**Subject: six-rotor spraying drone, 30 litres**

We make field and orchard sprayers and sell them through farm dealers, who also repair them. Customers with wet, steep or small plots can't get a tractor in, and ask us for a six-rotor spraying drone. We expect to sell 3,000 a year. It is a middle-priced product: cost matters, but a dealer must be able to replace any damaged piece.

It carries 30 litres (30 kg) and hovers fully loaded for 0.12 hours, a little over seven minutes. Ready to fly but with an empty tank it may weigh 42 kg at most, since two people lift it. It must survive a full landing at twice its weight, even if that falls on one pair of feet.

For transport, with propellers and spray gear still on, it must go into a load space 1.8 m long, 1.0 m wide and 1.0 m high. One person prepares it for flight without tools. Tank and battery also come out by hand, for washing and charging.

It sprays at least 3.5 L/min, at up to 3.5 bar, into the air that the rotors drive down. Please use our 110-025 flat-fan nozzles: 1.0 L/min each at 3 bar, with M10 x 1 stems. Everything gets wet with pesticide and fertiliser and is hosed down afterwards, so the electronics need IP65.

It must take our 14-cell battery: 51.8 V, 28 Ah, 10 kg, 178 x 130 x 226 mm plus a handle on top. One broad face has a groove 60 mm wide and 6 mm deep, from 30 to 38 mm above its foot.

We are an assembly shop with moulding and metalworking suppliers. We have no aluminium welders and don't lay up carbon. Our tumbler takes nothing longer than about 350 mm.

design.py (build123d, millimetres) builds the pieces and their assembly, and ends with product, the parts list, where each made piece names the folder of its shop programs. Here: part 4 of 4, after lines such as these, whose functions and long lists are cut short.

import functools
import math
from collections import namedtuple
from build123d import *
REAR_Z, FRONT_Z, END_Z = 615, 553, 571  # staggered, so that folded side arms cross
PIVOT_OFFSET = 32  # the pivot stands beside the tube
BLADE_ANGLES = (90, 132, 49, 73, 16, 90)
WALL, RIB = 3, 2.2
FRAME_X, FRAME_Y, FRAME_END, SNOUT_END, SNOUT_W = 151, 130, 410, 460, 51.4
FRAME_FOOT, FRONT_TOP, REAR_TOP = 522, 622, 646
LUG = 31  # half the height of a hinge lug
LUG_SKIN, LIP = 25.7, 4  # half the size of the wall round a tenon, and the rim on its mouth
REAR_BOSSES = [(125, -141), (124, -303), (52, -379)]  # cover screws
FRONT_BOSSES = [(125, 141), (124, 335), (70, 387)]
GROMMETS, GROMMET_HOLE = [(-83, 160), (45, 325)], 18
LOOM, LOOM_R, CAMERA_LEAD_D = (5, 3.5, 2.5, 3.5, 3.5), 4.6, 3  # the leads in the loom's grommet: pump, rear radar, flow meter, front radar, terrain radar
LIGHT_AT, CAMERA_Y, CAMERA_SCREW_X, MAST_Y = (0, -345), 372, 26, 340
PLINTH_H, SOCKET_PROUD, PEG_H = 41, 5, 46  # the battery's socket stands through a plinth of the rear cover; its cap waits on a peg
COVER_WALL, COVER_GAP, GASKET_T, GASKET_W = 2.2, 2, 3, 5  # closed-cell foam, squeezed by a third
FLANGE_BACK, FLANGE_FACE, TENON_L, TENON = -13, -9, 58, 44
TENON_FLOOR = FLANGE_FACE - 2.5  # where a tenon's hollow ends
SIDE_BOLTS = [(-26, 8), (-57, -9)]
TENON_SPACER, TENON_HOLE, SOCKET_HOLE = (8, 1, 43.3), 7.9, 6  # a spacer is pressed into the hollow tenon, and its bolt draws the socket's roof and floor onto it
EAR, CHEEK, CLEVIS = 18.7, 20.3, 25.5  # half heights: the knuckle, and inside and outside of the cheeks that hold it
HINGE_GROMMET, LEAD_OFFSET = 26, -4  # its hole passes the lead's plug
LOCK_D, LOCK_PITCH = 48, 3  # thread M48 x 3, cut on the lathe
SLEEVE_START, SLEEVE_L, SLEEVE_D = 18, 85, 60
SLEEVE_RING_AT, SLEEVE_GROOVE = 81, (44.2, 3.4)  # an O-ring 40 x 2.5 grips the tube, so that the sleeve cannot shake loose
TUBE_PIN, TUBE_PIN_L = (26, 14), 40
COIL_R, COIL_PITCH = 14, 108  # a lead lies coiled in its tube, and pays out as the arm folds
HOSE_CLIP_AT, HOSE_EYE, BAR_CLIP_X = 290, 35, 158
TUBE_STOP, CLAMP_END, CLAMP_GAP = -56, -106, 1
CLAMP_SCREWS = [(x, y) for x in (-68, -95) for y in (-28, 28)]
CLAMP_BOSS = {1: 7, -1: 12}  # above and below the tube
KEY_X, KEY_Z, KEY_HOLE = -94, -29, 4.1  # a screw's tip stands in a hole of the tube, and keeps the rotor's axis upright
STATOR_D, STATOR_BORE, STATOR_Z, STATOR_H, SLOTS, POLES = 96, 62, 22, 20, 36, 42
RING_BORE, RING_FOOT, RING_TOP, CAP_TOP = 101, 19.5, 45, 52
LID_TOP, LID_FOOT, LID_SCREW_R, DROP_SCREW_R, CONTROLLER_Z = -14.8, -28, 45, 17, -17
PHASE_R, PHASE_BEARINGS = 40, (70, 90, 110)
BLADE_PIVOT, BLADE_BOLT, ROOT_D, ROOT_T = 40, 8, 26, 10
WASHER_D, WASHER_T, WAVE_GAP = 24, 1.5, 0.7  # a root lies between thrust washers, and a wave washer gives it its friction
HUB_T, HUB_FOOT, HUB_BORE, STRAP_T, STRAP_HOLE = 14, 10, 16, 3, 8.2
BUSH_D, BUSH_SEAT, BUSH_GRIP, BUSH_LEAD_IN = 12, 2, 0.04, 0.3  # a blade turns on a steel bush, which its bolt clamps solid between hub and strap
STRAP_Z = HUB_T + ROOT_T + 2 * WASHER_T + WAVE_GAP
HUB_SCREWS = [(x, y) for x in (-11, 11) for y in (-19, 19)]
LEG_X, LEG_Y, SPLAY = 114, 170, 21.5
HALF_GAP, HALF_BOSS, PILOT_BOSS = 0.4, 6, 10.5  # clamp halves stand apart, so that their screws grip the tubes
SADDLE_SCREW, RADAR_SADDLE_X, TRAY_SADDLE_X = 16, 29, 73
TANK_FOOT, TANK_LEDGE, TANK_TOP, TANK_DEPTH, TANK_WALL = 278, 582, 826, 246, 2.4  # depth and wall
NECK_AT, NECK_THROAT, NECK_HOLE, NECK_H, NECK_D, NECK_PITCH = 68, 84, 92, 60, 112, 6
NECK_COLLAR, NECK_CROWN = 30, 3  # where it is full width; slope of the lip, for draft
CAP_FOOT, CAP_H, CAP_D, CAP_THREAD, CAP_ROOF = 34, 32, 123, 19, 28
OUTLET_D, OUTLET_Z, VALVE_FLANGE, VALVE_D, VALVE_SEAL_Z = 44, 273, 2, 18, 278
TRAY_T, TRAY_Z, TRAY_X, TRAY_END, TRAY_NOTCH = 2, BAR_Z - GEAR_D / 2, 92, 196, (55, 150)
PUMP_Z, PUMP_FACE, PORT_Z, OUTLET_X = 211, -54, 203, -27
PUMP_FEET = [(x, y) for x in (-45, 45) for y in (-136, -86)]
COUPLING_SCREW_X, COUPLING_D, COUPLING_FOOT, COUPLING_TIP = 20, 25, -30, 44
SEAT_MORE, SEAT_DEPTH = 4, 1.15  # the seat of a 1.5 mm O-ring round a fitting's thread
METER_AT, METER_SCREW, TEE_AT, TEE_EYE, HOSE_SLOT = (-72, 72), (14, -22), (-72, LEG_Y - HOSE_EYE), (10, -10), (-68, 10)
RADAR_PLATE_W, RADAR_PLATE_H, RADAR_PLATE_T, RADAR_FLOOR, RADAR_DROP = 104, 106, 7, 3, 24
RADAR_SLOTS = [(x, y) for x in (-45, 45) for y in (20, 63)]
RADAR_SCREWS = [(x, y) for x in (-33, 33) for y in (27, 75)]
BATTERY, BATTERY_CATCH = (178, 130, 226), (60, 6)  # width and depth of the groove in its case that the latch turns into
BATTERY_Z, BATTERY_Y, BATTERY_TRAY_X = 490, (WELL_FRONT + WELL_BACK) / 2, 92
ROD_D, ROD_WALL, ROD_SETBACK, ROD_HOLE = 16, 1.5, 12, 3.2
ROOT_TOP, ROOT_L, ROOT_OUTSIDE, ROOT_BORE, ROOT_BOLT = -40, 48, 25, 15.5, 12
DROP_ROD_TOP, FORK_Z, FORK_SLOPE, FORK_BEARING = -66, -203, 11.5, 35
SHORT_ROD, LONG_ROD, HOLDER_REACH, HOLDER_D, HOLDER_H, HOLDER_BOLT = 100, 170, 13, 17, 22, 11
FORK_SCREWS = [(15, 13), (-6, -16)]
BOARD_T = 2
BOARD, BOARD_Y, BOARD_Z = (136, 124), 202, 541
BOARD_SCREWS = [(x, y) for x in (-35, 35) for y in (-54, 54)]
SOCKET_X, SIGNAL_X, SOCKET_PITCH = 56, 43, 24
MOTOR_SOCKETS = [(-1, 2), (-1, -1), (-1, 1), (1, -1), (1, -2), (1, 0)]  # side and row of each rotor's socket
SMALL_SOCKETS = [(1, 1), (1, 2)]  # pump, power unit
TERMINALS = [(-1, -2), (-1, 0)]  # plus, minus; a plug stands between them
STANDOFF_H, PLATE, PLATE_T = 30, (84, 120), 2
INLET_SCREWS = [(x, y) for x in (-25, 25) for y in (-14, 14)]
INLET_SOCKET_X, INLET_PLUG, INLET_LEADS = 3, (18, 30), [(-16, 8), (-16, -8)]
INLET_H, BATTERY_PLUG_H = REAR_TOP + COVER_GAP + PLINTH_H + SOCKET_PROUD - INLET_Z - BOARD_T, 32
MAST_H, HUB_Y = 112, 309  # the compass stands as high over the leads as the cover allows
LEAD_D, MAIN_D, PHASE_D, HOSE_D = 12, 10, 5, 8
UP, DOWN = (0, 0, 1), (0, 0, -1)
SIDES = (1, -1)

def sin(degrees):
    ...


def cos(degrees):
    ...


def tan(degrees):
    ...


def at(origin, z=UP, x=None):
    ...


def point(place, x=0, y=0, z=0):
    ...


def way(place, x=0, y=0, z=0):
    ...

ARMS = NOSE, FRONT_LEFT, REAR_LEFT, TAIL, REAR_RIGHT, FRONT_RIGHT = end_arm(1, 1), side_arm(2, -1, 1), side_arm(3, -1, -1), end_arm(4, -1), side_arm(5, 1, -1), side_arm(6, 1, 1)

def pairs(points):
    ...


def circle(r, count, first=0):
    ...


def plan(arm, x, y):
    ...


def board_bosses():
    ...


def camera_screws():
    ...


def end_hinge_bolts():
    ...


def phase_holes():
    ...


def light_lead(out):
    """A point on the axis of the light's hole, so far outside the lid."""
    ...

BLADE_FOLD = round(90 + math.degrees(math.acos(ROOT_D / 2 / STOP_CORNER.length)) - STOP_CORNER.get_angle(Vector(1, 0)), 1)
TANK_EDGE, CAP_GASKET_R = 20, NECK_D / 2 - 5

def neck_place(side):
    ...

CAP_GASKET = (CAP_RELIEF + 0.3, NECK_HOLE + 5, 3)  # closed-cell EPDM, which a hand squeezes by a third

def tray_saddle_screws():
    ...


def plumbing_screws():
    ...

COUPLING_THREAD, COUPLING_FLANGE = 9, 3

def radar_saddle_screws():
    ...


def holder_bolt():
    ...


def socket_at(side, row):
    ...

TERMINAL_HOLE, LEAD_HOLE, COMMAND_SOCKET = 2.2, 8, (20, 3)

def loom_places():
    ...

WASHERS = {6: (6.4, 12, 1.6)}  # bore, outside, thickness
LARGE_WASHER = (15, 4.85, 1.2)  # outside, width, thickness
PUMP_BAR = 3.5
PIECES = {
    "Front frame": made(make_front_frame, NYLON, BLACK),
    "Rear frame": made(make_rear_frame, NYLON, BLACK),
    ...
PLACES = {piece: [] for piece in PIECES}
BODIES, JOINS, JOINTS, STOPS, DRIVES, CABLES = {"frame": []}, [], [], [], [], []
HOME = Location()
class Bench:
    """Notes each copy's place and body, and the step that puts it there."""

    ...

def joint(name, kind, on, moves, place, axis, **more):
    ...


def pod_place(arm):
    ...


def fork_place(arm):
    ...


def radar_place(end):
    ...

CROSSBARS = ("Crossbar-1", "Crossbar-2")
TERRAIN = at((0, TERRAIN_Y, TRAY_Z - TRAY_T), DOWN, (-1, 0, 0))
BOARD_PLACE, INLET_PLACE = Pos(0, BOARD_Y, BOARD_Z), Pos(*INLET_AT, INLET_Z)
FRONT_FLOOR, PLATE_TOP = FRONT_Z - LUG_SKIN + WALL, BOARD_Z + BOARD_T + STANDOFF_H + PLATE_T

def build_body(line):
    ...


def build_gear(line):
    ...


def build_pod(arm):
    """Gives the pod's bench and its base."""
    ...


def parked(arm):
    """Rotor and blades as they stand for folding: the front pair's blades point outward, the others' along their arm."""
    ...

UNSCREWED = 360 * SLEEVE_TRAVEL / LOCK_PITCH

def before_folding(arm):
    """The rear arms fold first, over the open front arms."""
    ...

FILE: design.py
def build_arm(line, arm, frame, clips):
    n, out, is_end = arm.number, way(arm.level, x=1), arm in (NOSE, TAIL)
    body, side, end = f"arm {n}", math.copysign(1, out.X), math.copysign(1, out.Y)
    root, level = Bench(), Pos(0, 0, point(arm.level).Z)
    hinge = root.put("End hinge" if is_end else "Side hinge", arm.hinge)
    bolts = [plan(arm, x, 0) for x in end_hinge_bolts()] if is_end else [plan(arm, x, y) for x, y in SIDE_BOLTS]
    JOINS.extend([spacer, hinge, "press"] for spacer in root.several("Tenon spacer", level, bolts, -TENON_SPACER[2] / 2, travel=60))
    line.add(f"root {n}", root, out, 80)
    JOINS.append([hinge, frame, "glue"])  # epoxy as a bed only: release agent in the socket lets it leave with the hinge, and the bolts hold
    line.bolt_on_washers("Tenon bolt", "Large washer", LARGE_WASHER[2], "Nut M5", level, bolts, LUG_SKIN, 85)
    line.put("Hinge grommet", arm.hinge * at((TENON_FLOOR, LEAD_OFFSET, 0), (1, 0, 0)), travel=85)
    boom = Bench(body)
    knuckle = boom.put("Knuckle", arm.hinge)
    tube = boom.put("End tube" if is_end else "Side tube", arm.hinge, out, 100, join=(knuckle, "glue"))
    boom.put("Tube pin", arm.hinge * Pos(*TUBE_PIN, -TUBE_PIN_L / 2), travel=55, join=(knuckle, "press"))
    for face in SIDES:
        boom.put("Fold washer", arm.hinge * at((0, PIVOT_OFFSET, face * EAR), (0, 0, face)), join=(knuckle, "glue"))
    line.add(f"boom {n}", boom, out, 80)
    pivot, face = arm.hinge * Pos(0, PIVOT_OFFSET, 0), -1 if way(arm.hinge, z=1).Z < -0.5 else 1
    line.bolt_on_washers("Pivot bolt", "Washer M6", WASHERS[6][2], "Nut M6", pivot, [(0, 0)], face * CLEVIS)
    sleeve_place = arm.level * at((SLEEVE_START, 0, 0), (1, 0, 0))
    lock = Bench(f"sleeve {n}")
    sleeve = lock.put("Sleeve", sleeve_place)
    lock.put("Sleeve ring", sleeve_place * Pos(0, 0, SLEEVE_RING_AT), travel=15)
    line.add(f"sleeve {n}", lock, out, arm.length)
    if arm in (FRONT_LEFT, FRONT_RIGHT):
        line.put("Hose clip", arm.level * at((HOSE_CLIP_AT, 0, 0), (1, 0, 0), (0, 1, 0)), travel=arm.length - HOSE_CLIP_AT, body=body, join=(tube, "press"))
    joint(f"fold {n}", "hinge", "frame", body, pivot, way(arm.hinge, z=1), range=[0, arm.fold], after=before_folding(arm), holds_by=[sleeve, hinge])
    joint(f"sleeve {n}", "screw", body, f"sleeve {n}", sleeve_place, out, pitch=LOCK_PITCH, range=[0, UNSCREWED], comes_out=True)  # off its thread in six turns; the rest it slides
    STOPS.append({"joint": f"fold {n}", "at": 0, "between": [knuckle, hinge]})
    STOPS.append({"joint": f"fold {n}", "at": arm.fold, "between": [knuckle, hinge] if is_end else [tube, clips[side, -end]]})
    pod, base = build_pod(arm)
    line.add(f"pod {n}", pod, out, 70)
    line.body = body
    line.several("Bracket screw", pod_place(arm), [(KEY_X, 0)], KEY_Z, -1)
    line.put("Pod clamp", pod_place(arm), join=(tube, "clamp"))
    JOINS.append([base, tube, "clamp"])
    line.several("Clamp screw", pod_place(arm), CLAMP_SCREWS, CLAMP_GAP + CLAMP_BOSS[1])
    line.body = "frame"


def build_propeller(line, arm):
    n = arm.number
    seat = Pos(point(pod_place(arm), z=CAP_TOP)) * Rot(0, 0, BLADE_ANGLES[n - 1])
    line.body = f"rotor {n}"
    hub = line.put("Hub", seat)
    line.several("Clamp screw", seat, HUB_SCREWS, HUB_FOOT)
    for letter, turn in (("a", 0), ("b", 180)):
        pivot, name = seat * Rot(0, 0, turn) * Pos(BLADE_PIVOT, 0, HUB_T), f"blade {n}{letter}"
        line.put("Blade bush", pivot * Pos(0, 0, -BUSH_SEAT), join=(hub, "press"))
        line.put("Blade washer", pivot)
        blade = line.put("Blade ccw" if arm.spin > 0 else "Blade cw", pivot * Pos(0, 0, WASHER_T + ROOT_T / 2), body=name)
        washer = line.put("Blade washer", pivot * Pos(0, 0, WASHER_T + ROOT_T))
        line.put("Wave washer", pivot * Pos(0, 0, 2 * WASHER_T + ROOT_T + WAVE_GAP / 2))
        joint(name, "hinge", line.body, name, pivot, UP, range=[-BLADE_FOLD, BLADE_FOLD], holds_by=[washer, blade])
        STOPS.extend({"joint": name, "at": side * BLADE_FOLD, "between": [blade, hub]} for side in SIDES)
    line.put("Hub strap", seat * Pos(0, 0, STRAP_Z))
    line.several("Blade bolt", seat, pairs([(BLADE_PIVOT, 0)]), STRAP_Z + STRAP_T, travel=40)
    line.body = "frame"


def holder_place(arm, side):
    reach = ROD_SETBACK + (LONG_ROD if side > 0 else SHORT_ROD) + HOLDER_REACH
    return fork_place(arm) * Rot(0, 90 - 90 * side, 0) * Pos(reach * cos(FORK_SLOPE), -reach * sin(FORK_SLOPE), 0)


def drop_tee_place(arm):
    """On the fork's inner face, held by its middle bolt."""
    return fork_place(arm) * Rot(0, 180 if arm is FRONT_RIGHT else 0, 0) * Pos(*TEE_EYE, ROD_D / 2 + 3.8) * Rot(0, 0, 180)


def build_drop(line, arm):
    pod, fork, drop = pod_place(arm), fork_place(arm), Bench(f"arm {arm.number}")
    back = drop.put("Fork half", fork * Rot(0, 180, 0))
    rods = [drop.put("Drop rod", pod * at((0, 0, DROP_ROD_TOP), DOWN, (1, 0, 0)), way(fork, z=1))]
    for side, piece in ((1, "Long rod"), (-1, "Short rod")):
        along = Vector(side * cos(FORK_SLOPE), -sin(FORK_SLOPE), 0)
        rods.append(drop.put(piece, fork * at(along * ROD_SETBACK, along, Vector(UP).cross(along)), way(fork, z=1)))
    front = drop.put("Fork half", fork)
    JOINS.extend([half, rod, "clamp"] for half in (back, front) for rod in rods)
    for half in (fork, fork * Rot(0, 180, 0)):
        drop.several("Tee screw", half, FORK_SCREWS, HALF_BOSS)
    drop.put("Hose tee", drop_tee_place(arm))
    drop.bolt("Fork bolt", "Nut M3", drop_tee_place(arm), [TEE_EYE], 8, -ROD_D - 7.6)
    for side in SIDES:
        holder = holder_place(arm, side)
        drop.put("Nozzle holder", holder, way(holder, cos(FORK_SLOPE), -sin(FORK_SLOPE)))
        drop.bolt("Holder bolt", "Nut M3", holder, [holder_bolt()], ROD_D / 2, -ROD_D / 2)
        for end in SIDES:
            drop.put("Nozzle seal", holder * at((0, end * (HOLDER_H - SEAT_DEPTH) / 2, 0), (0, end, 0)), travel=10)
        drop.put("Nozzle elbow", holder * at((0, HOLDER_H / 2, 0), (0, 1, 0), (-1, 0, 0)))
        nozzle = holder * at((0, -HOLDER_H / 2, 0), (0, 1, 0), (1, 0, 0))
        drop.step([drop.copy("Nozzle body", nozzle), drop.copy("Nozzle cap", nozzle * Pos(0, 0, -47))], DOWN, 20)
    across = pod * at((0, 0, 0), (0, 1, 0), (0, 0, 1))
    drop.put("Drop root", pod * Pos(0, 0, ROOT_TOP))
    drop.bolt("Root bolt", "Nut M3", across, [(ROOT_TOP - ROOT_L + ROOT_BOLT, 0)], ROOT_OUTSIDE / 2, -ROOT_OUTSIDE / 2)
    line.body = drop.body
    line.put("Drop adapter", pod, DOWN)
    line.several("Adapter screw", pod, circle(DROP_SCREW_R, 3), LID_FOOT - 4, -1)
    line.add(f"drop {arm.number}", drop, DOWN, 40)
    line.bolt("Root bolt", "Nut M3", across, [(ROOT_TOP - ROOT_BOLT, 0)], ROOT_OUTSIDE / 2, -ROOT_OUTSIDE / 2)
    line.body = "frame"


def fit_radar(bench, plate):
    bench.put("Radar", plate * Pos(0, 0, RADAR_PLATE_T))
    bench.several("Radar screw", plate, RADAR_SCREWS, RADAR_PLATE_T + 3)


def build_radars(line):
    for end, bar in zip(SIDES, CROSSBARS):
        place = radar_place(end)
        for side in SIDES:
            line.put("Saddle", place * at((side * RADAR_SADDLE_X, 0, 0), DOWN, (0, 1, 0)), join=(bar, "clamp"), travel=22)
        line.put("Radar plate", place, join=(bar, "clamp"))
        line.several("Saddle screw", place, radar_saddle_screws(), RADAR_FLOOR)
        fit_radar(line, place)


def build_spray_gear(line):
    tray, top, under = Bench(), Pos(0, 0, TRAY_Z), TRAY_Z - TRAY_T
    plate = tray.put("Pump tray", Pos(0, 0, under))
    tray.put("Coupling", top, DOWN, 60)
    meter = tray.put("Flow meter", top * Pos(*METER_AT))
    tray.put("Hose tee", top * Pos(*TEE_AT))
    tray.bolt("Adapter screw", "Nut M3", top, plumbing_screws()[:2], 0, -TRAY_T - COUPLING_FLANGE)
    tray.bolt("Adapter screw", "Nut M3", top, plumbing_screws()[2:4], 3, -TRAY_T)
    tray.bolt("Tee bolt", "Nut M3", top, plumbing_screws()[4:], 8, -TRAY_T)
    tray.put("Suction seal", top * Pos(0, 0, COUPLING_FOOT + SEAT_DEPTH / 2), DOWN)
    elbow = tray.put("Suction elbow", at((0, 0, TRAY_Z + COUPLING_FOOT), DOWN, (0, -1, 0)))
    hose = tray.put("Suction hose", at((0, -12, PORT_Z), (0, -1, 0)), join=(elbow, "press"))
    place = Pos(0, PUMP_FACE, PUMP_Z)
    pump, rotor = tray.copy("Pump", place), tray.copy("Pump rotor", place, "pump rotor")
    tray.step([pump, rotor], (0, -1, 0), 130)
    tray.steps.append({"put": [pressure := tray.copy("Pressure hose", HOME)], "in_place": "threaded"})
    JOINS.extend([*pair, "press"] for pair in ((hose, pump), (pressure, pump), (pressure, meter)))  # push-in collets grip the hoses
    tray.bolt("Bracket screw", "Nut M4", HOME, PUMP_FEET, under - 4, TRAY_Z)
    tray.put("Radar plate", TERRAIN)
    tray.bolt("Bracket screw", "Nut M4", TERRAIN, RADAR_SLOTS, RADAR_FLOOR, -TRAY_T)
    fit_radar(tray, TERRAIN)
    line.add("pump tray", tray, DOWN, 60)
    joint("pump", "hinge", "frame", "pump rotor", place, (0, 1, 0))
    DRIVES.append({"joint": "pump", "by": [pump, rotor], "rated": 0.35, "peak": 0.7, "speed": 21000, "brake": False})
    for end, bar in zip(SIDES, CROSSBARS):
        JOINS.append([plate, bar, "clamp"])
        for side in SIDES:
            line.put("Saddle", at((side * TRAY_SADDLE_X, end * LEG_Y, TRAY_Z), UP, (0, 1, 0)), join=(bar, "clamp"))
    line.several("Saddle screw", HOME, tray_saddle_screws(), under, -1)


def socket_place(side, row):
    return BOARD_PLACE * Pos(*socket_at(side, row), BOARD_T)


def outlet_place(side, row):
    """XT60 and XT90 have minus at the chamfered end: the square end stands on the plus pad, toward +Y."""
    return socket_place(side, row) * Rot(0, 0, 180)


def build_electrics(line, front, rear):
    for piece, (x, y) in zip(("Loom grommet", "Grommet"), GROMMETS):
        line.put(piece, Pos(x, y, FRONT_FLOOR - WALL), join=(front, "snap"))
    bench = Bench()
    board = bench.put("Distribution board", BOARD_PLACE)
    sockets = [(kind, outlet_place(*s), bench.put(f"{kind} socket", outlet_place(*s), join=(board, "solder"))) for kind, rows in (("Motor", MOTOR_SOCKETS), ("Small", SMALL_SOCKETS)) for s in rows]
    for s in TERMINALS:
        bench.put("Terminal", socket_place(*s), join=(board, "solder"))
    line.add("distribution board", bench, UP, 120)
    line.several("Standoff", BOARD_PLACE, BOARD_SCREWS, BOARD_T)
    for s in TERMINALS:
        line.put("Cable lug", socket_place(*s) * Pos(0, 0, 9))
        line.put("Terminal screw", socket_place(*s) * Pos(0, 0, 10.6))
    for kind, place, socket in sockets:
        line.put(f"{kind} plug", place * Pos(0, 0, 15), join=(socket, "press"))  # held by its contact springs
    plate = line.put("Controller plate", Pos(0, BOARD_Y, PLATE_TOP - PLATE_T))
    line.several("Cover screw", HOME, board_bosses(), PLATE_TOP)
    for piece, y in (("Receiver", -41), ("Flight controller", 0), ("Power unit", 41)):
        line.put(piece, Pos(0, BOARD_Y + y, PLATE_TOP), join=(plate, "glue"))  # the cased units stick on foam pads
    line.put("CAN hub", Pos(0, HUB_Y, FRONT_FLOOR), join=(front, "glue"))
    mast = line.put("Antenna tray", Pos(0, MAST_Y, FRONT_FLOOR))
    line.several("Saddle screw", HOME, [(0, MAST_Y)], FRONT_FLOOR - WALL, -1)
    line.put("Antenna", Pos(0, MAST_Y, FRONT_FLOOR + MAST_H), join=(mast, "glue"))  # on a foam pad
    line.put("Camera", Pos(0, CAMERA_Y, FRAME_FOOT), DOWN)
    line.several("Radar screw", HOME, camera_screws(), FRAME_FOOT - 3, -1, 50)
    line.put("Tail light", Pos(*LIGHT_AT, END_Z - LUG), DOWN, join=(rear, "glue"))
    bench, seat = Bench(), INLET_PLACE * Pos(INLET_SOCKET_X, 0, BOARD_T)
    inlet = bench.put("Inlet board", INLET_PLACE)
    socket = bench.put("Battery socket", seat, join=(inlet, "solder"))
    line.add("inlet board", bench, UP, 40)
    line.several("Radar screw", INLET_PLACE, INLET_SCREWS, BOARD_T)
    line.put("Plug seal", Pos(0, 0, REAR_TOP + PLINTH_H - COVER_WALL), join=(socket, "glue"))  # the foam seals are self-adhesive
    for name, frame, top, bosses in (("Front", front, FRONT_TOP, FRONT_BOSSES), ("Rear", rear, REAR_TOP, REAR_BOSSES)):
        line.put(f"{name} gasket", Pos(0, 0, top), join=(frame, "glue"))
        line.put(f"{name} cover", Pos(0, 0, top + COVER_GAP), travel=60)
        line.several("Cover screw", HOME, pairs(bosses), top + COVER_GAP + COVER_WALL, travel=60)
    line.put("Socket cap", Pos(-point(seat).X, point(seat).Y, REAR_TOP + COVER_GAP + PEG_H), join=("Rear cover-1", "press"))
    battery = line.put("Battery", Pos(0, BATTERY_Y, BATTERY_Z), travel=220, body="battery")
    joint("battery", "slide", "frame", "battery", Pos(0, BATTERY_Y, BATTERY_Z), UP, range=[0, 220], comes_out=True, after=line.past("battery latch"), holds_by="hand")  # latched in its groove; it is lifted out by its handle
    STOPS.append({"joint": "battery", "at": 0, "between": [battery, "Battery tray-1"]})
    line.put("Battery plug", seat * Pos(0, 0, INLET_H), travel=50, join=(socket, "press"))  # it hangs on the battery's lead, and is pulled before the battery lifts out


def build_tank(line):
    bench = Bench("tank")
    tank = bench.put("Tank", HOME)
    valve = bench.put("Outlet valve", Pos(0, 0, OUTLET_Z), DOWN, join=(tank, "weld"))  # spin-welded on the trimmed outlet, and the stand on the valve
    bench.put("Valve seal", Pos(0, 0, VALVE_SEAL_Z), DOWN, 15, join=(valve, "press"))
    bench.put("Tank stand", HOME, DOWN, join=(valve, "weld"))
    for k, side in enumerate(SIDES, 1):
        place, lid = neck_place(side), Bench(f"cap {k}")
        bench.put("Strainer", place * Pos(0, 0, NECK_H + (CAP_GASKET_R - NECK_HOLE / 2) * tan(NECK_CROWN)), travel=120, join=(tank, "rests"))
        cap = lid.put("Filler cap", place * Pos(0, 0, CAP_FOOT))
        roof = place * Pos(0, 0, CAP_FOOT + CAP_ROOF)
        lid.put("Cap gasket", roof * Pos(0, 0, -CAP_GASKET[2]), -way(place, z=1), join=(cap, "press"))
        lid.put("Cap vent", roof, join=(cap, "snap"))
        bench.add(f"cap {k}", lid, way(place, z=1), 40)
        bench.steps[-1] |= {"lead": NECK_PITCH, "at": list(point(place))}
        joint(f"cap {k}", "screw", "tank", f"cap {k}", place * Pos(0, 0, CAP_FOOT), way(place, z=1), pitch=NECK_PITCH, range=[0, 360 * (NECK_H - CAP_FOOT + 3) / NECK_PITCH], comes_out=True)
    line.add("tank", bench, UP, 480)
    joint("tank", "slide", "frame", "tank", Pos(0, 0, TANK_LEDGE), UP, range=[0, 480], comes_out=True, after=line.past("tank latch 1", "tank latch 2"), holds_by="hand")  # latched in its top beads
    STOPS.append({"joint": "tank", "at": 0, "between": [tank, "Tank guide-1"]})


# ---------------------------------------------------------------- cables and hoses

SLEEVED, RED, WIRE, HOSE = "black rubber", "red rubber", "black rubber", "clear"


def on(body, *points):
    return [(body, Vector(p)) for p in points]


def cable(d, finish, *runs):
    """Straight from corner to corner, each corner rounded to a little over three diameters, or as far as there is room."""
    corners = [corner for run in runs for corner in run]
    legs = [b[1] - a[1] for a, b in zip(corners, corners[1:])]
    wish = [0, *(3.4 * d * tan(a.get_angle(b) / 2) + d / 2 for a, b in zip(legs, legs[1:])), 0]
    share = [min(1, (leg.length - 1) / max(wish[k] + wish[k + 1], 1)) for k, leg in enumerate(legs)]
    through = [[corners[0][0], list(corners[0][1]), list(legs[0].normalized())]]
    for k, (body, p) in enumerate(corners[1:-1], 1):
        cut = wish[k] * min(share[k - 1], share[k])
        through += [[body, list(p + leg.normalized() * (sign * cut)), list(leg.normalized())] for sign, leg in ((-1, legs[k - 1]), (1, legs[k]))]
    CABLES.append({"d": d, "finish": finish, "through": [*through, [corners[-1][0], list(corners[-1][1]), list(legs[-1].normalized())]]})


def into_plug(socket, arch, top=37):
    end = point(socket_place(*socket), z=top)
    return [(end.X, end.Y, arch), end]


def through_beam(x, y, z, rear_top, front_top):
    """Down through the rear slot, along the beam and up through the front slot."""
    return [(x, -y, rear_top), (x, -y, z), (x, y, z), (x, y, front_top)]


def lay_power():
    plug = INLET_PLACE * Pos(INLET_SOCKET_X, 0, BOARD_T + INLET_H)
    for y in (-6, 6):
        start = point(plug, -INLET_PLUG[0] / 2, y, BATTERY_PLUG_H / 2)
        cable(MAIN_D, SLEEVED, on("frame", start, (-134, start.Y, start.Z), (-122, y - 272, 772), (-28, y - 250, 766)), on("battery", (-28, y - 250, BATTERY_Z + BATTERY[2])))
    x, y, z = point(plug)
    cable(2, WIRE, on("frame", (x + INLET_PLUG[0] / 2, y, z - 3), (0, y, z - 5), (-x - INLET_PLUG[0] / 2 - 2, y, z + 3)))  # the cap's tether
    for (px, py), terminal, finish, lane, beam in zip(INLET_LEADS, TERMINALS, (RED, WIRE), ((-120, -259, 660), (-135, -278, 657)), ((-123, 162, 553, 660), (-128, 185, 530, 650))):
        pad, lug = point(INLET_PLACE, px, py, BOARD_T), point(socket_place(*terminal), -13, 0, 27)
        cable(MAIN_D, finish, on("frame", pad, (pad.X, pad.Y, 670), lane, *through_beam(*beam, 612), (lug.X, lug.Y, 612), lug))
    for arm, socket in zip(ARMS, MOTOR_SOCKETS):
        n, pod, side = arm.number, pod_place(arm), socket[0]
        quarters = 8 if arm in (NOSE, TAIL) else 16
        coil = [point(arm.hinge, 65 + k * COIL_PITCH / 4, *(circle(COIL_R, 4)[k % 4] if k <= quarters else (0, 0))) for k in range(quarters + 1, 0, -1)]
        inside, flange = on(f"arm {n}", point(pod, -34), *coil, point(arm.hinge, 62, LEAD_OFFSET)), point(arm.hinge, FLANGE_BACK - 10, LEAD_OFFSET)
        if arm in (NOSE, TAIL):
            end = 1 if arm is NOSE else -1
            run = [flange, (side * 11, end * (SNOUT_END + 10), END_Z)]
            run += [(-11, 362, END_Z), (-56, 322, END_Z), (-56, 304, 622), *into_plug(socket, 622)] if arm is NOSE else [
                (11, -375, END_Z), (14, -338, 632), (116, -284, 655), *through_beam(128, 182, 532, 655, 622), *into_plug(socket, 622)]
        elif arm in (REAR_LEFT, REAR_RIGHT):
            beam, arch = ((122, 162, 546), 622) if side > 0 else ((-122, 174, 540), 632)
            run = [flange, point(arm.hinge, -52, 3), point(arm.hinge, -94, 2), *through_beam(*beam, REAR_Z, arch), *into_plug(socket, arch)]
        else:
            turn, arch = point(arm.hinge, -102, 7), 626 if side > 0 else 650
            run = [flange, point(arm.hinge, -52, 3), turn, (turn.X, turn.Y, arch), *into_plug(socket, arch)]
        cable(LEAD_D, SLEEVED, inside, on("frame", *run))
        for x, y in phase_holes():
            inward = 35 / PHASE_R
            cable(PHASE_D, RED, on(f"arm {n}", *(point(pod, k * x, k * y, z) for k, z in ((inward, CONTROLLER_Z + 7), (inward, -4), (1, 7), (1, STATOR_Z - 3.5)))))
        cable(2, WIRE, on(f"arm {n}", point(pod, *light_lead(-3.5)), point(pod, *light_lead(-11)), point(pod, -35, 9.5, CONTROLLER_Z + 3)))


def lay_signals():
    z, (gx, gy), (cx, cy) = PLATE_TOP + 7, *GROMMETS
    for d, run in (
        (4, [*into_plug(SMALL_SOCKETS[1], 592, 31)[::-1], (40, 246, 592), (40, 243, z), (25, 243, z)]),  # board to power unit
        (3, [(-25, 243, z), (-44, 243, z), (-44, 215, z), (-34.5, 215, z)]),  # power unit to controller
        (3, [(-24, 165, z), (-44, 165, z), (-44, 190, z), (-34.5, 190, z)]),  # receiver to controller
        (4, [(34.5, 205, z), (46, 205, z), (46, 205, 562), *(point(BOARD_PLACE, *COMMAND_SOCKET, BOARD_T + h) for h in (19, 4))]),  # controller to the board's signal socket
        (3, [(34.5, 214, z), (44, 214, z), (44, 228, z + 17), (47, 262, z + 17), (47, HUB_Y - 4, z + 17), (47, HUB_Y - 4, FRONT_FLOOR + 7), (28, HUB_Y - 4, FRONT_FLOOR + 7)]),  # controller to hub
        (3, [(-25, 249, z), (-43, 249, z), (-43, 268, z + 12), (-43, HUB_Y - 9, z + 12), (-43, HUB_Y - 9, FRONT_FLOOR + 7), (-28, HUB_Y - 9, FRONT_FLOOR + 7)]),  # power unit to hub
        (3, [(-25, 237, z), (-39, 237, z), (-39, 237, z + 24), (-39, 158, z + 24), (-39, 158, z), (-24, 158, z)]),  # power unit to receiver
        (3, [(0, MAST_Y - 31, FRONT_FLOOR + MAST_H + 3), (0, 280, FRONT_FLOOR + MAST_H + 3), (0, 250, 606), (0, 220, 606), (0, 220, PLATE_TOP + 18)]),  # antenna to controller
        (3, [(20, CAMERA_Y - 10, 500), (20, 345, 500), (cx, cy, 505), (cx, cy, 600), (38, 240, 604), (38, 165, 604), (38, 161, z), (24, 161, z)]),  # camera to receiver
        (3, [(*LIGHT_AT, END_Z - LUG), (*LIGHT_AT, 610), (0, -300, 620), (101, -283, 646), (103, -215, 660), *through_beam(132, 160, 548, 660, 636), (44, 190, 636), (44, 192, z), (34.5, 192, z)]),  # tail light
    ):
        cable(d, WIRE, on("frame", *run))
    for side, row in (*MOTOR_SOCKETS, SMALL_SOCKETS[0]):
        top = 37 if (side, row) in MOTOR_SOCKETS else 31
        run = ((SIGNAL_X, 0, 4), (SIGNAL_X, 0, 14), (47, 6, 24), (47, 6, top + 14), (SOCKET_X, 6, top + 14), (SOCKET_X, 6, top))
        cable(1.6, WIRE, on("frame", *(point(BOARD_PLACE, side * x, row * SOCKET_PITCH + y, BOARD_T + h) for x, y, h in run)))  # command pair, into its lead's sleeve
    under = TRAY_Z - 12

    def hub(k):
        """Over the bridge, and down into the hub."""
        x, y = -66 - 4 * k, HUB_Y - 4 + 4 * k
        return [(x - 14, 205, 556 + 5 * k), (x - 4, 248, 590), (x, y, 590), (x, y, FRONT_FLOOR + 7), (-28, y, FRONT_FLOOR + 7)]

    for d, (x, y), (start, rise, end) in zip(LOOM, loom_places(), (
        ([(-30, -102, PUMP_Z), (-70, -102, PUMP_Z), (-102, -60, under), (-102, 100, under)], 600, [(-30, 166, 624), (44, 226, 622), *into_plug(SMALL_SOCKETS[0], 612, 31)]),  # pump
        ([point(radar_place(-1), 0, 13, 16), point(radar_place(-1), 0, -34, 16), (-60, -196, 224), (-106, -120, under), (-106, 100, under)], 556, hub(0)),  # rear radar
        ([(METER_AT[0] - 18, METER_AT[1], TRAY_Z + 15), (-104, METER_AT[1], TRAY_Z + 15)], 592, [(-50, 198, 592), (-46, 200, z), (-34.5, 200, z)]),  # flow meter
        ([point(radar_place(1), 0, 13, 16), point(radar_place(1), 0, -34, 16), (-100, 196, 226)], 566, hub(2)),  # front radar
        ([point(TERRAIN, 0, 13, 16), point(TERRAIN, 0, -14, 16), (-70, 42, 228), (-98, 100, under)], 561, hub(1)),  # terrain radar
    )):
        cable(d, WIRE, on("frame", *start, (-107 + x, 144 + y, under + (0 if d > 3 else 36)), (-107 + x, 144 + y, 440), (gx + x, gy + y, 495), (gx + x, gy + y, rise), *end))


def lay_hoses():
    z = TRAY_Z + 7
    cable(HOSE_D, HOSE, on("frame", (METER_AT[0], METER_AT[1] + 30, z), (TEE_AT[0], TEE_AT[1] - 21, z)))
    for arm, side in ((FRONT_RIGHT, 1), (FRONT_LEFT, -1)):
        body, tee = f"arm {arm.number}", drop_tee_place(arm)
        trunk = on("frame", (TEE_AT[0] + side * 21, TEE_AT[1], z), (side * 205, TEE_AT[1], z), (side * 140, 126, 462))
        boom = [point(arm.level, x, 0, depth) for x, depth in ((HOSE_CLIP_AT - 40, -HOSE_EYE), (HOSE_CLIP_AT + 40, -HOSE_EYE), (640, -48))]
        cable(HOSE_D, HOSE, trunk, on(body, *boom, point(tee, 0, -125, 7), point(tee, 0, -21, 7)))
        for end in SIDES:
            holder, rise = holder_place(arm, end), HOLDER_H / 2 + 15
            out = math.copysign(1, way(tee, x=1).dot(way(holder, x=1)))
            cable(HOSE_D, HOSE, on(body, point(tee, out * 21, 0, 7), point(tee, out * 38, 0, 7), point(holder, -42, rise), point(holder, -20, rise)))
    for k, side in enumerate(SIDES, 1):
        neck, r, z = neck_place(side), NECK_D / 2 + 0.5, NECK_COLLAR - 3
        loop = ((f"cap {k}", (38, 0, CAP_FOOT + CAP_H), (0.3, 0, 1)), (f"cap {k}", (64, 0, 92), (1, 0, 0)), ("tank", (90, 0, 64), (0, 0, -1)), ("tank", (76, 0, 34), (-1, 0, -0.7)), ("tank", (r, 0, z), (-1, 0, 0)))
        ring = [("tank", (r * cos(a), r * sin(a), z), (-sin(a), cos(a), 0)) for a in range(0, 361, 30)]  # holds the lanyard on the neck
        for size, run in ((3, loop), (5, ring)):
            CABLES.append({"d": size, "finish": WIRE, "through": [[body, list(point(neck, *p)), list(way(neck, *d).normalized())] for body, p, d in run]})


def copies(piece):
    shape = PIECES[piece][0]()
    return [Compound.cast(shape.wrapped.Moved(place.wrapped)) for place in PLACES[piece]]

if __name__ == "__main__":
    line = Bench()
    front, rear, clips = build_body(line)
    build_gear(line)
    for arm in ARMS:
        build_arm(line, arm, front if point(arm.level).Y > 0 else rear, clips)
    for arm in (FRONT_LEFT, FRONT_RIGHT):
        build_drop(line, arm)
    build_radars(line)
    build_spray_gear(line)
    build_electrics(line, front, rear)
    build_tank(line)
    for arm in ARMS:
        build_propeller(line, arm)
    lay_power()
    lay_signals()
    lay_hoses()

    assembly = Compound(children=[
        *copies("Front frame"),  # Front frame
        *copies("Rear frame"),  # Rear frame
        *copies("Beam"),  # Beam
        *copies("Beam plate"),  # Beam plate
        *copies("Latch spacer"),  # Latch spacer
        *copies("Beam plug"),  # Beam plug
        *copies("Tank guide"),  # Tank guide
        *copies("Arm clip"),  # Arm clip
        *copies("Front cover"),  # Front cover
        *copies("Rear cover"),  # Rear cover
        *copies("Front gasket"),  # Front gasket
        *copies("Rear gasket"),  # Rear gasket
        *copies("Plug seal"),  # Plug seal
        *copies("Battery tray"),  # Battery tray
        *copies("Side hinge"),  # Side hinge
        *copies("End hinge"),  # End hinge
        *copies("Tenon spacer"),  # Tenon spacer
        *copies("Knuckle"),  # Knuckle
        *copies("Sleeve"),  # Sleeve
        *copies("Hose clip"),  # Hose clip
        *copies("Bar clip"),  # Bar clip
        *copies("Pod base"),  # Pod base
        *copies("Pod clamp"),  # Pod clamp
        *copies("Pod lid"),  # Pod lid
        *copies("Pod gasket"),  # Pod gasket
        *copies("Rotor cap"),  # Rotor cap
        *copies("Shaft"),  # Shaft
        *copies("Bearing spacer"),  # Bearing spacer
        *copies("Inner spacer"),  # Inner spacer
        *copies("Hub"),  # Hub
        *copies("Hub strap"),  # Hub strap
        *copies("Blade bush"),  # Blade bush
        *copies("Leg socket"),  # Leg socket
        *copies("Leg"),  # Leg
        *copies("Leg liner"),  # Leg liner
        *copies("Crossbar"),  # Crossbar
        *copies("Skid"),  # Skid
        *copies("Skid foam"),  # Skid foam
        *copies("Bar tee a"),  # Bar tee a
        *copies("Bar tee b"),  # Bar tee b
        *copies("Skid tee"),  # Skid tee
        *copies("Saddle"),  # Saddle
        *copies("Tank"),  # Tank
        *copies("Tank stand"),  # Tank stand
        *copies("Filler cap"),  # Filler cap
        *copies("Cap gasket"),  # Cap gasket
        *copies("Pump tray"),  # Pump tray
        *copies("Coupling"),  # Coupling
        *copies("Radar plate"),  # Radar plate
        *copies("Drop adapter"),  # Drop adapter
        *copies("Drop root"),  # Drop root
        *copies("Drop rod"),  # Drop rod
        *copies("Short rod"),  # Short rod
        *copies("Long rod"),  # Long rod
        *copies("Fork half"),  # Fork half
        *copies("Nozzle holder"),  # Nozzle holder
        *copies("Distribution board"),  # Distribution board
        *copies("Inlet board"),  # Inlet board
        *copies("Controller plate"),  # Controller plate
        *copies("Antenna tray"),  # Antenna tray
        *copies("Side tube"),  # Side tube
        *copies("End tube"),  # End tube
        *copies("Stator"),  # Stator
        *copies("Magnet ring"),  # Magnet ring
        *copies("Bearing outer ring"),  # Bearing outer ring
        *copies("Bearing inner ring"),  # Bearing inner ring
        *copies("Circlip"),  # Circlip
        *copies("Tube pin"),  # Tube pin
        *copies("Large washer"),  # Large washer
        *copies("Fold washer"),  # Fold washer
        *copies("Limiter"),  # Limiter
        *copies("Latch base"),  # Latch base
        *copies("Latch lever"),  # Latch lever
        *copies("Speed controller"),  # Speed controller
        *copies("Pod light"),  # Pod light
        *copies("Blade ccw"),  # Blade ccw
        *copies("Blade cw"),  # Blade cw
        *copies("Skid plug"),  # Skid plug
        *copies("Cap vent"),  # Cap vent
        *copies("Strainer"),  # Strainer
        *copies("Outlet valve"),  # Outlet valve
        *copies("Suction elbow"),  # Suction elbow
        *copies("Suction hose"),  # Suction hose
        *copies("Pressure hose"),  # Pressure hose
        *copies("Nozzle elbow"),  # Nozzle elbow
        *copies("Hose tee"),  # Hose tee
        *copies("Flow meter"),  # Flow meter
        *copies("Pump"),  # Pump
        *copies("Pump rotor"),  # Pump rotor
        *copies("Nozzle body"),  # Nozzle body
        *copies("Nozzle cap"),  # Nozzle cap
        *copies("Radar"),  # Radar
        *copies("Motor socket"),  # Motor socket
        *copies("Motor plug"),  # Motor plug
        *copies("Small socket"),  # Small socket
        *copies("Small plug"),  # Small plug
        *copies("Battery socket"),  # Battery socket
        *copies("Battery plug"),  # Battery plug
        *copies("Socket cap"),  # Socket cap
        *copies("Terminal"),  # Terminal
        *copies("Cable lug"),  # Cable lug
        *copies("Standoff"),  # Standoff
        *copies("Flight controller"),  # Flight controller
        *copies("Power unit"),  # Power unit
        *copies("Receiver"),  # Receiver
        *copies("CAN hub"),  # CAN hub
        *copies("Antenna"),  # Antenna
        *copies("Camera"),  # Camera
        *copies("Tail light"),  # Tail light
        *copies("Grommet"),  # Grommet
        *copies("Loom grommet"),  # Loom grommet
        *copies("Hinge grommet"),  # Hinge grommet
        *copies("Pod grommet"),  # Pod grommet
        *copies("Phase grommet"),  # Phase grommet
        *copies("Battery"),  # Battery
        *copies("Valve seal"),  # Valve seal
        *copies("Suction seal"),  # Suction seal
        *copies("Nozzle seal"),  # Nozzle seal
        *copies("Sleeve ring"),  # Sleeve ring
        *copies("Small insert"),  # Small insert
        *copies("Tray insert"),  # Tray insert
        *copies("Blade washer"),  # Blade washer
        *copies("Wave washer"),  # Wave washer
        *copies("Pivot bolt"),  # Pivot bolt
        *copies("Blade bolt"),  # Blade bolt
        *copies("Terminal screw"),  # Terminal screw
        *copies("Tenon bolt"),  # Tenon bolt
        *copies("Latch bolt"),  # Latch bolt
        *copies("Shaft screw"),  # Shaft screw
        *copies("Leg bolt"),  # Leg bolt
        *copies("Liner bolt"),  # Liner bolt
        *copies("Socket screw"),  # Socket screw
        *copies("Clamp screw"),  # Clamp screw
        *copies("Bracket screw"),  # Bracket screw
        *copies("Fork bolt"),  # Fork bolt
        *copies("Skid bolt"),  # Skid bolt
        *copies("Root bolt"),  # Root bolt
        *copies("Holder bolt"),  # Holder bolt
        *copies("Tee bolt"),  # Tee bolt
        *copies("Tee screw"),  # Tee screw
        *copies("Lid screw"),  # Lid screw
        *copies("Adapter screw"),  # Adapter screw
        *copies("Cover screw"),  # Cover screw
        *copies("Saddle screw"),  # Saddle screw
        *copies("Guide screw"),  # Guide screw
        *copies("Radar screw"),  # Radar screw
        *copies("Washer M6"),  # Washer M6
        *copies("Nut M3"),  # Nut M3
        *copies("Nut M4"),  # Nut M4
        *copies("Nut M5"),  # Nut M5
        *copies("Nut M6"),  # Nut M6
    ])

    nozzle = holder_place(FRONT_RIGHT, 1)
    spun = {name: value + 720 * name.startswith("rotor") for arm in ARMS for name, value in parked(arm).items()}
    product = {
        "name": "Six-rotor crop sprayer, 30 litres",
        "yearly": 3000,
        "pieces": {piece: entry for piece, (_, entry) in PIECES.items()},
        "bodies": BODIES,
        "joins": JOINS,  # screws that end in metal without a lock nut have a locking patch
        "joints": JOINTS,
        "stops": STOPS,
        "drives": DRIVES,
        "tools": [{"on": "Tank-1", "at": [0, 0, TANK_LEDGE], "payload_kg": 30}],
        "balances": True,
        #   Pump, 3 A: 5 A fuse, XT60 plug and a lead with its command wire to the driver in the pump. Power unit, 1 A: 2.5 A fuse and XT60 plug. Both fuses break 1500 A DC.
        # 12 V 3 A from the power unit: receiver and its camera, CAN hub and its three radars. Each pod's light takes 12 V from its controller.
        # 5 V 3 A from the power unit: flight controller, antenna and compass, flow meter, tail light.
        # The flight controller's seven commands reach the leads through the board's signal sockets. There are no brakes, encoders or stop button: the radio disarms the drives.
        "cables": CABLES,
        "order": line.steps,
        "show": [
            {"move": {"pump": 3600, **{name: value for name, value in spun.items() if name.startswith("rotor")}}, "seconds": 3, "steady": True},
            {"move": {**{name: value for name, value in spun.items() if name.startswith("blade")}, **{f"sleeve {arm.number}": UNSCREWED for arm in ARMS}}, "seconds": 1},
            {"move": {f"fold {arm.number}": arm.fold for arm in (NOSE, REAR_LEFT, TAIL, REAR_RIGHT)}, "seconds": 1.2},
            {"move": {f"fold {arm.number}": arm.fold for arm in (FRONT_LEFT, FRONT_RIGHT)}, "seconds": 1.2},
        ],
        "carries": [{"on": ["Tank-1"], "newtons": 300}],
        "spec": {"grams": 33700, "volts": 51.8, "watts": 8000, "ip": 65, "run_hours": 0.12,
                 "loads": [*({"on": f"Hub-{arm.number}", "newtons": 265, "way": UP} for arm in ARMS),  # peak thrust
                           {"in": "Tank-1", "bar": 0.1},  # vented: its own head of water at 2 g
                           {"in": "Pressure hose-1", "bar": PUMP_BAR}, {"in": "Nozzle holder-1", "bar": PUMP_BAR}],
                 "flows": [{"of": "water", "bar": 0.1, "in": [0, 0, TANK_LEDGE], "out": [METER_AT[0], METER_AT[1] + 28, TRAY_Z + 7.2], "bore": 4},
                           {"of": "water", "bar": PUMP_BAR, "in": list(point(nozzle, -18, HOLDER_H / 2 + 15)), "out": list(point(nozzle, 0, -HOLDER_H / 2 - 79)), "bore": 1.4}]},
    }
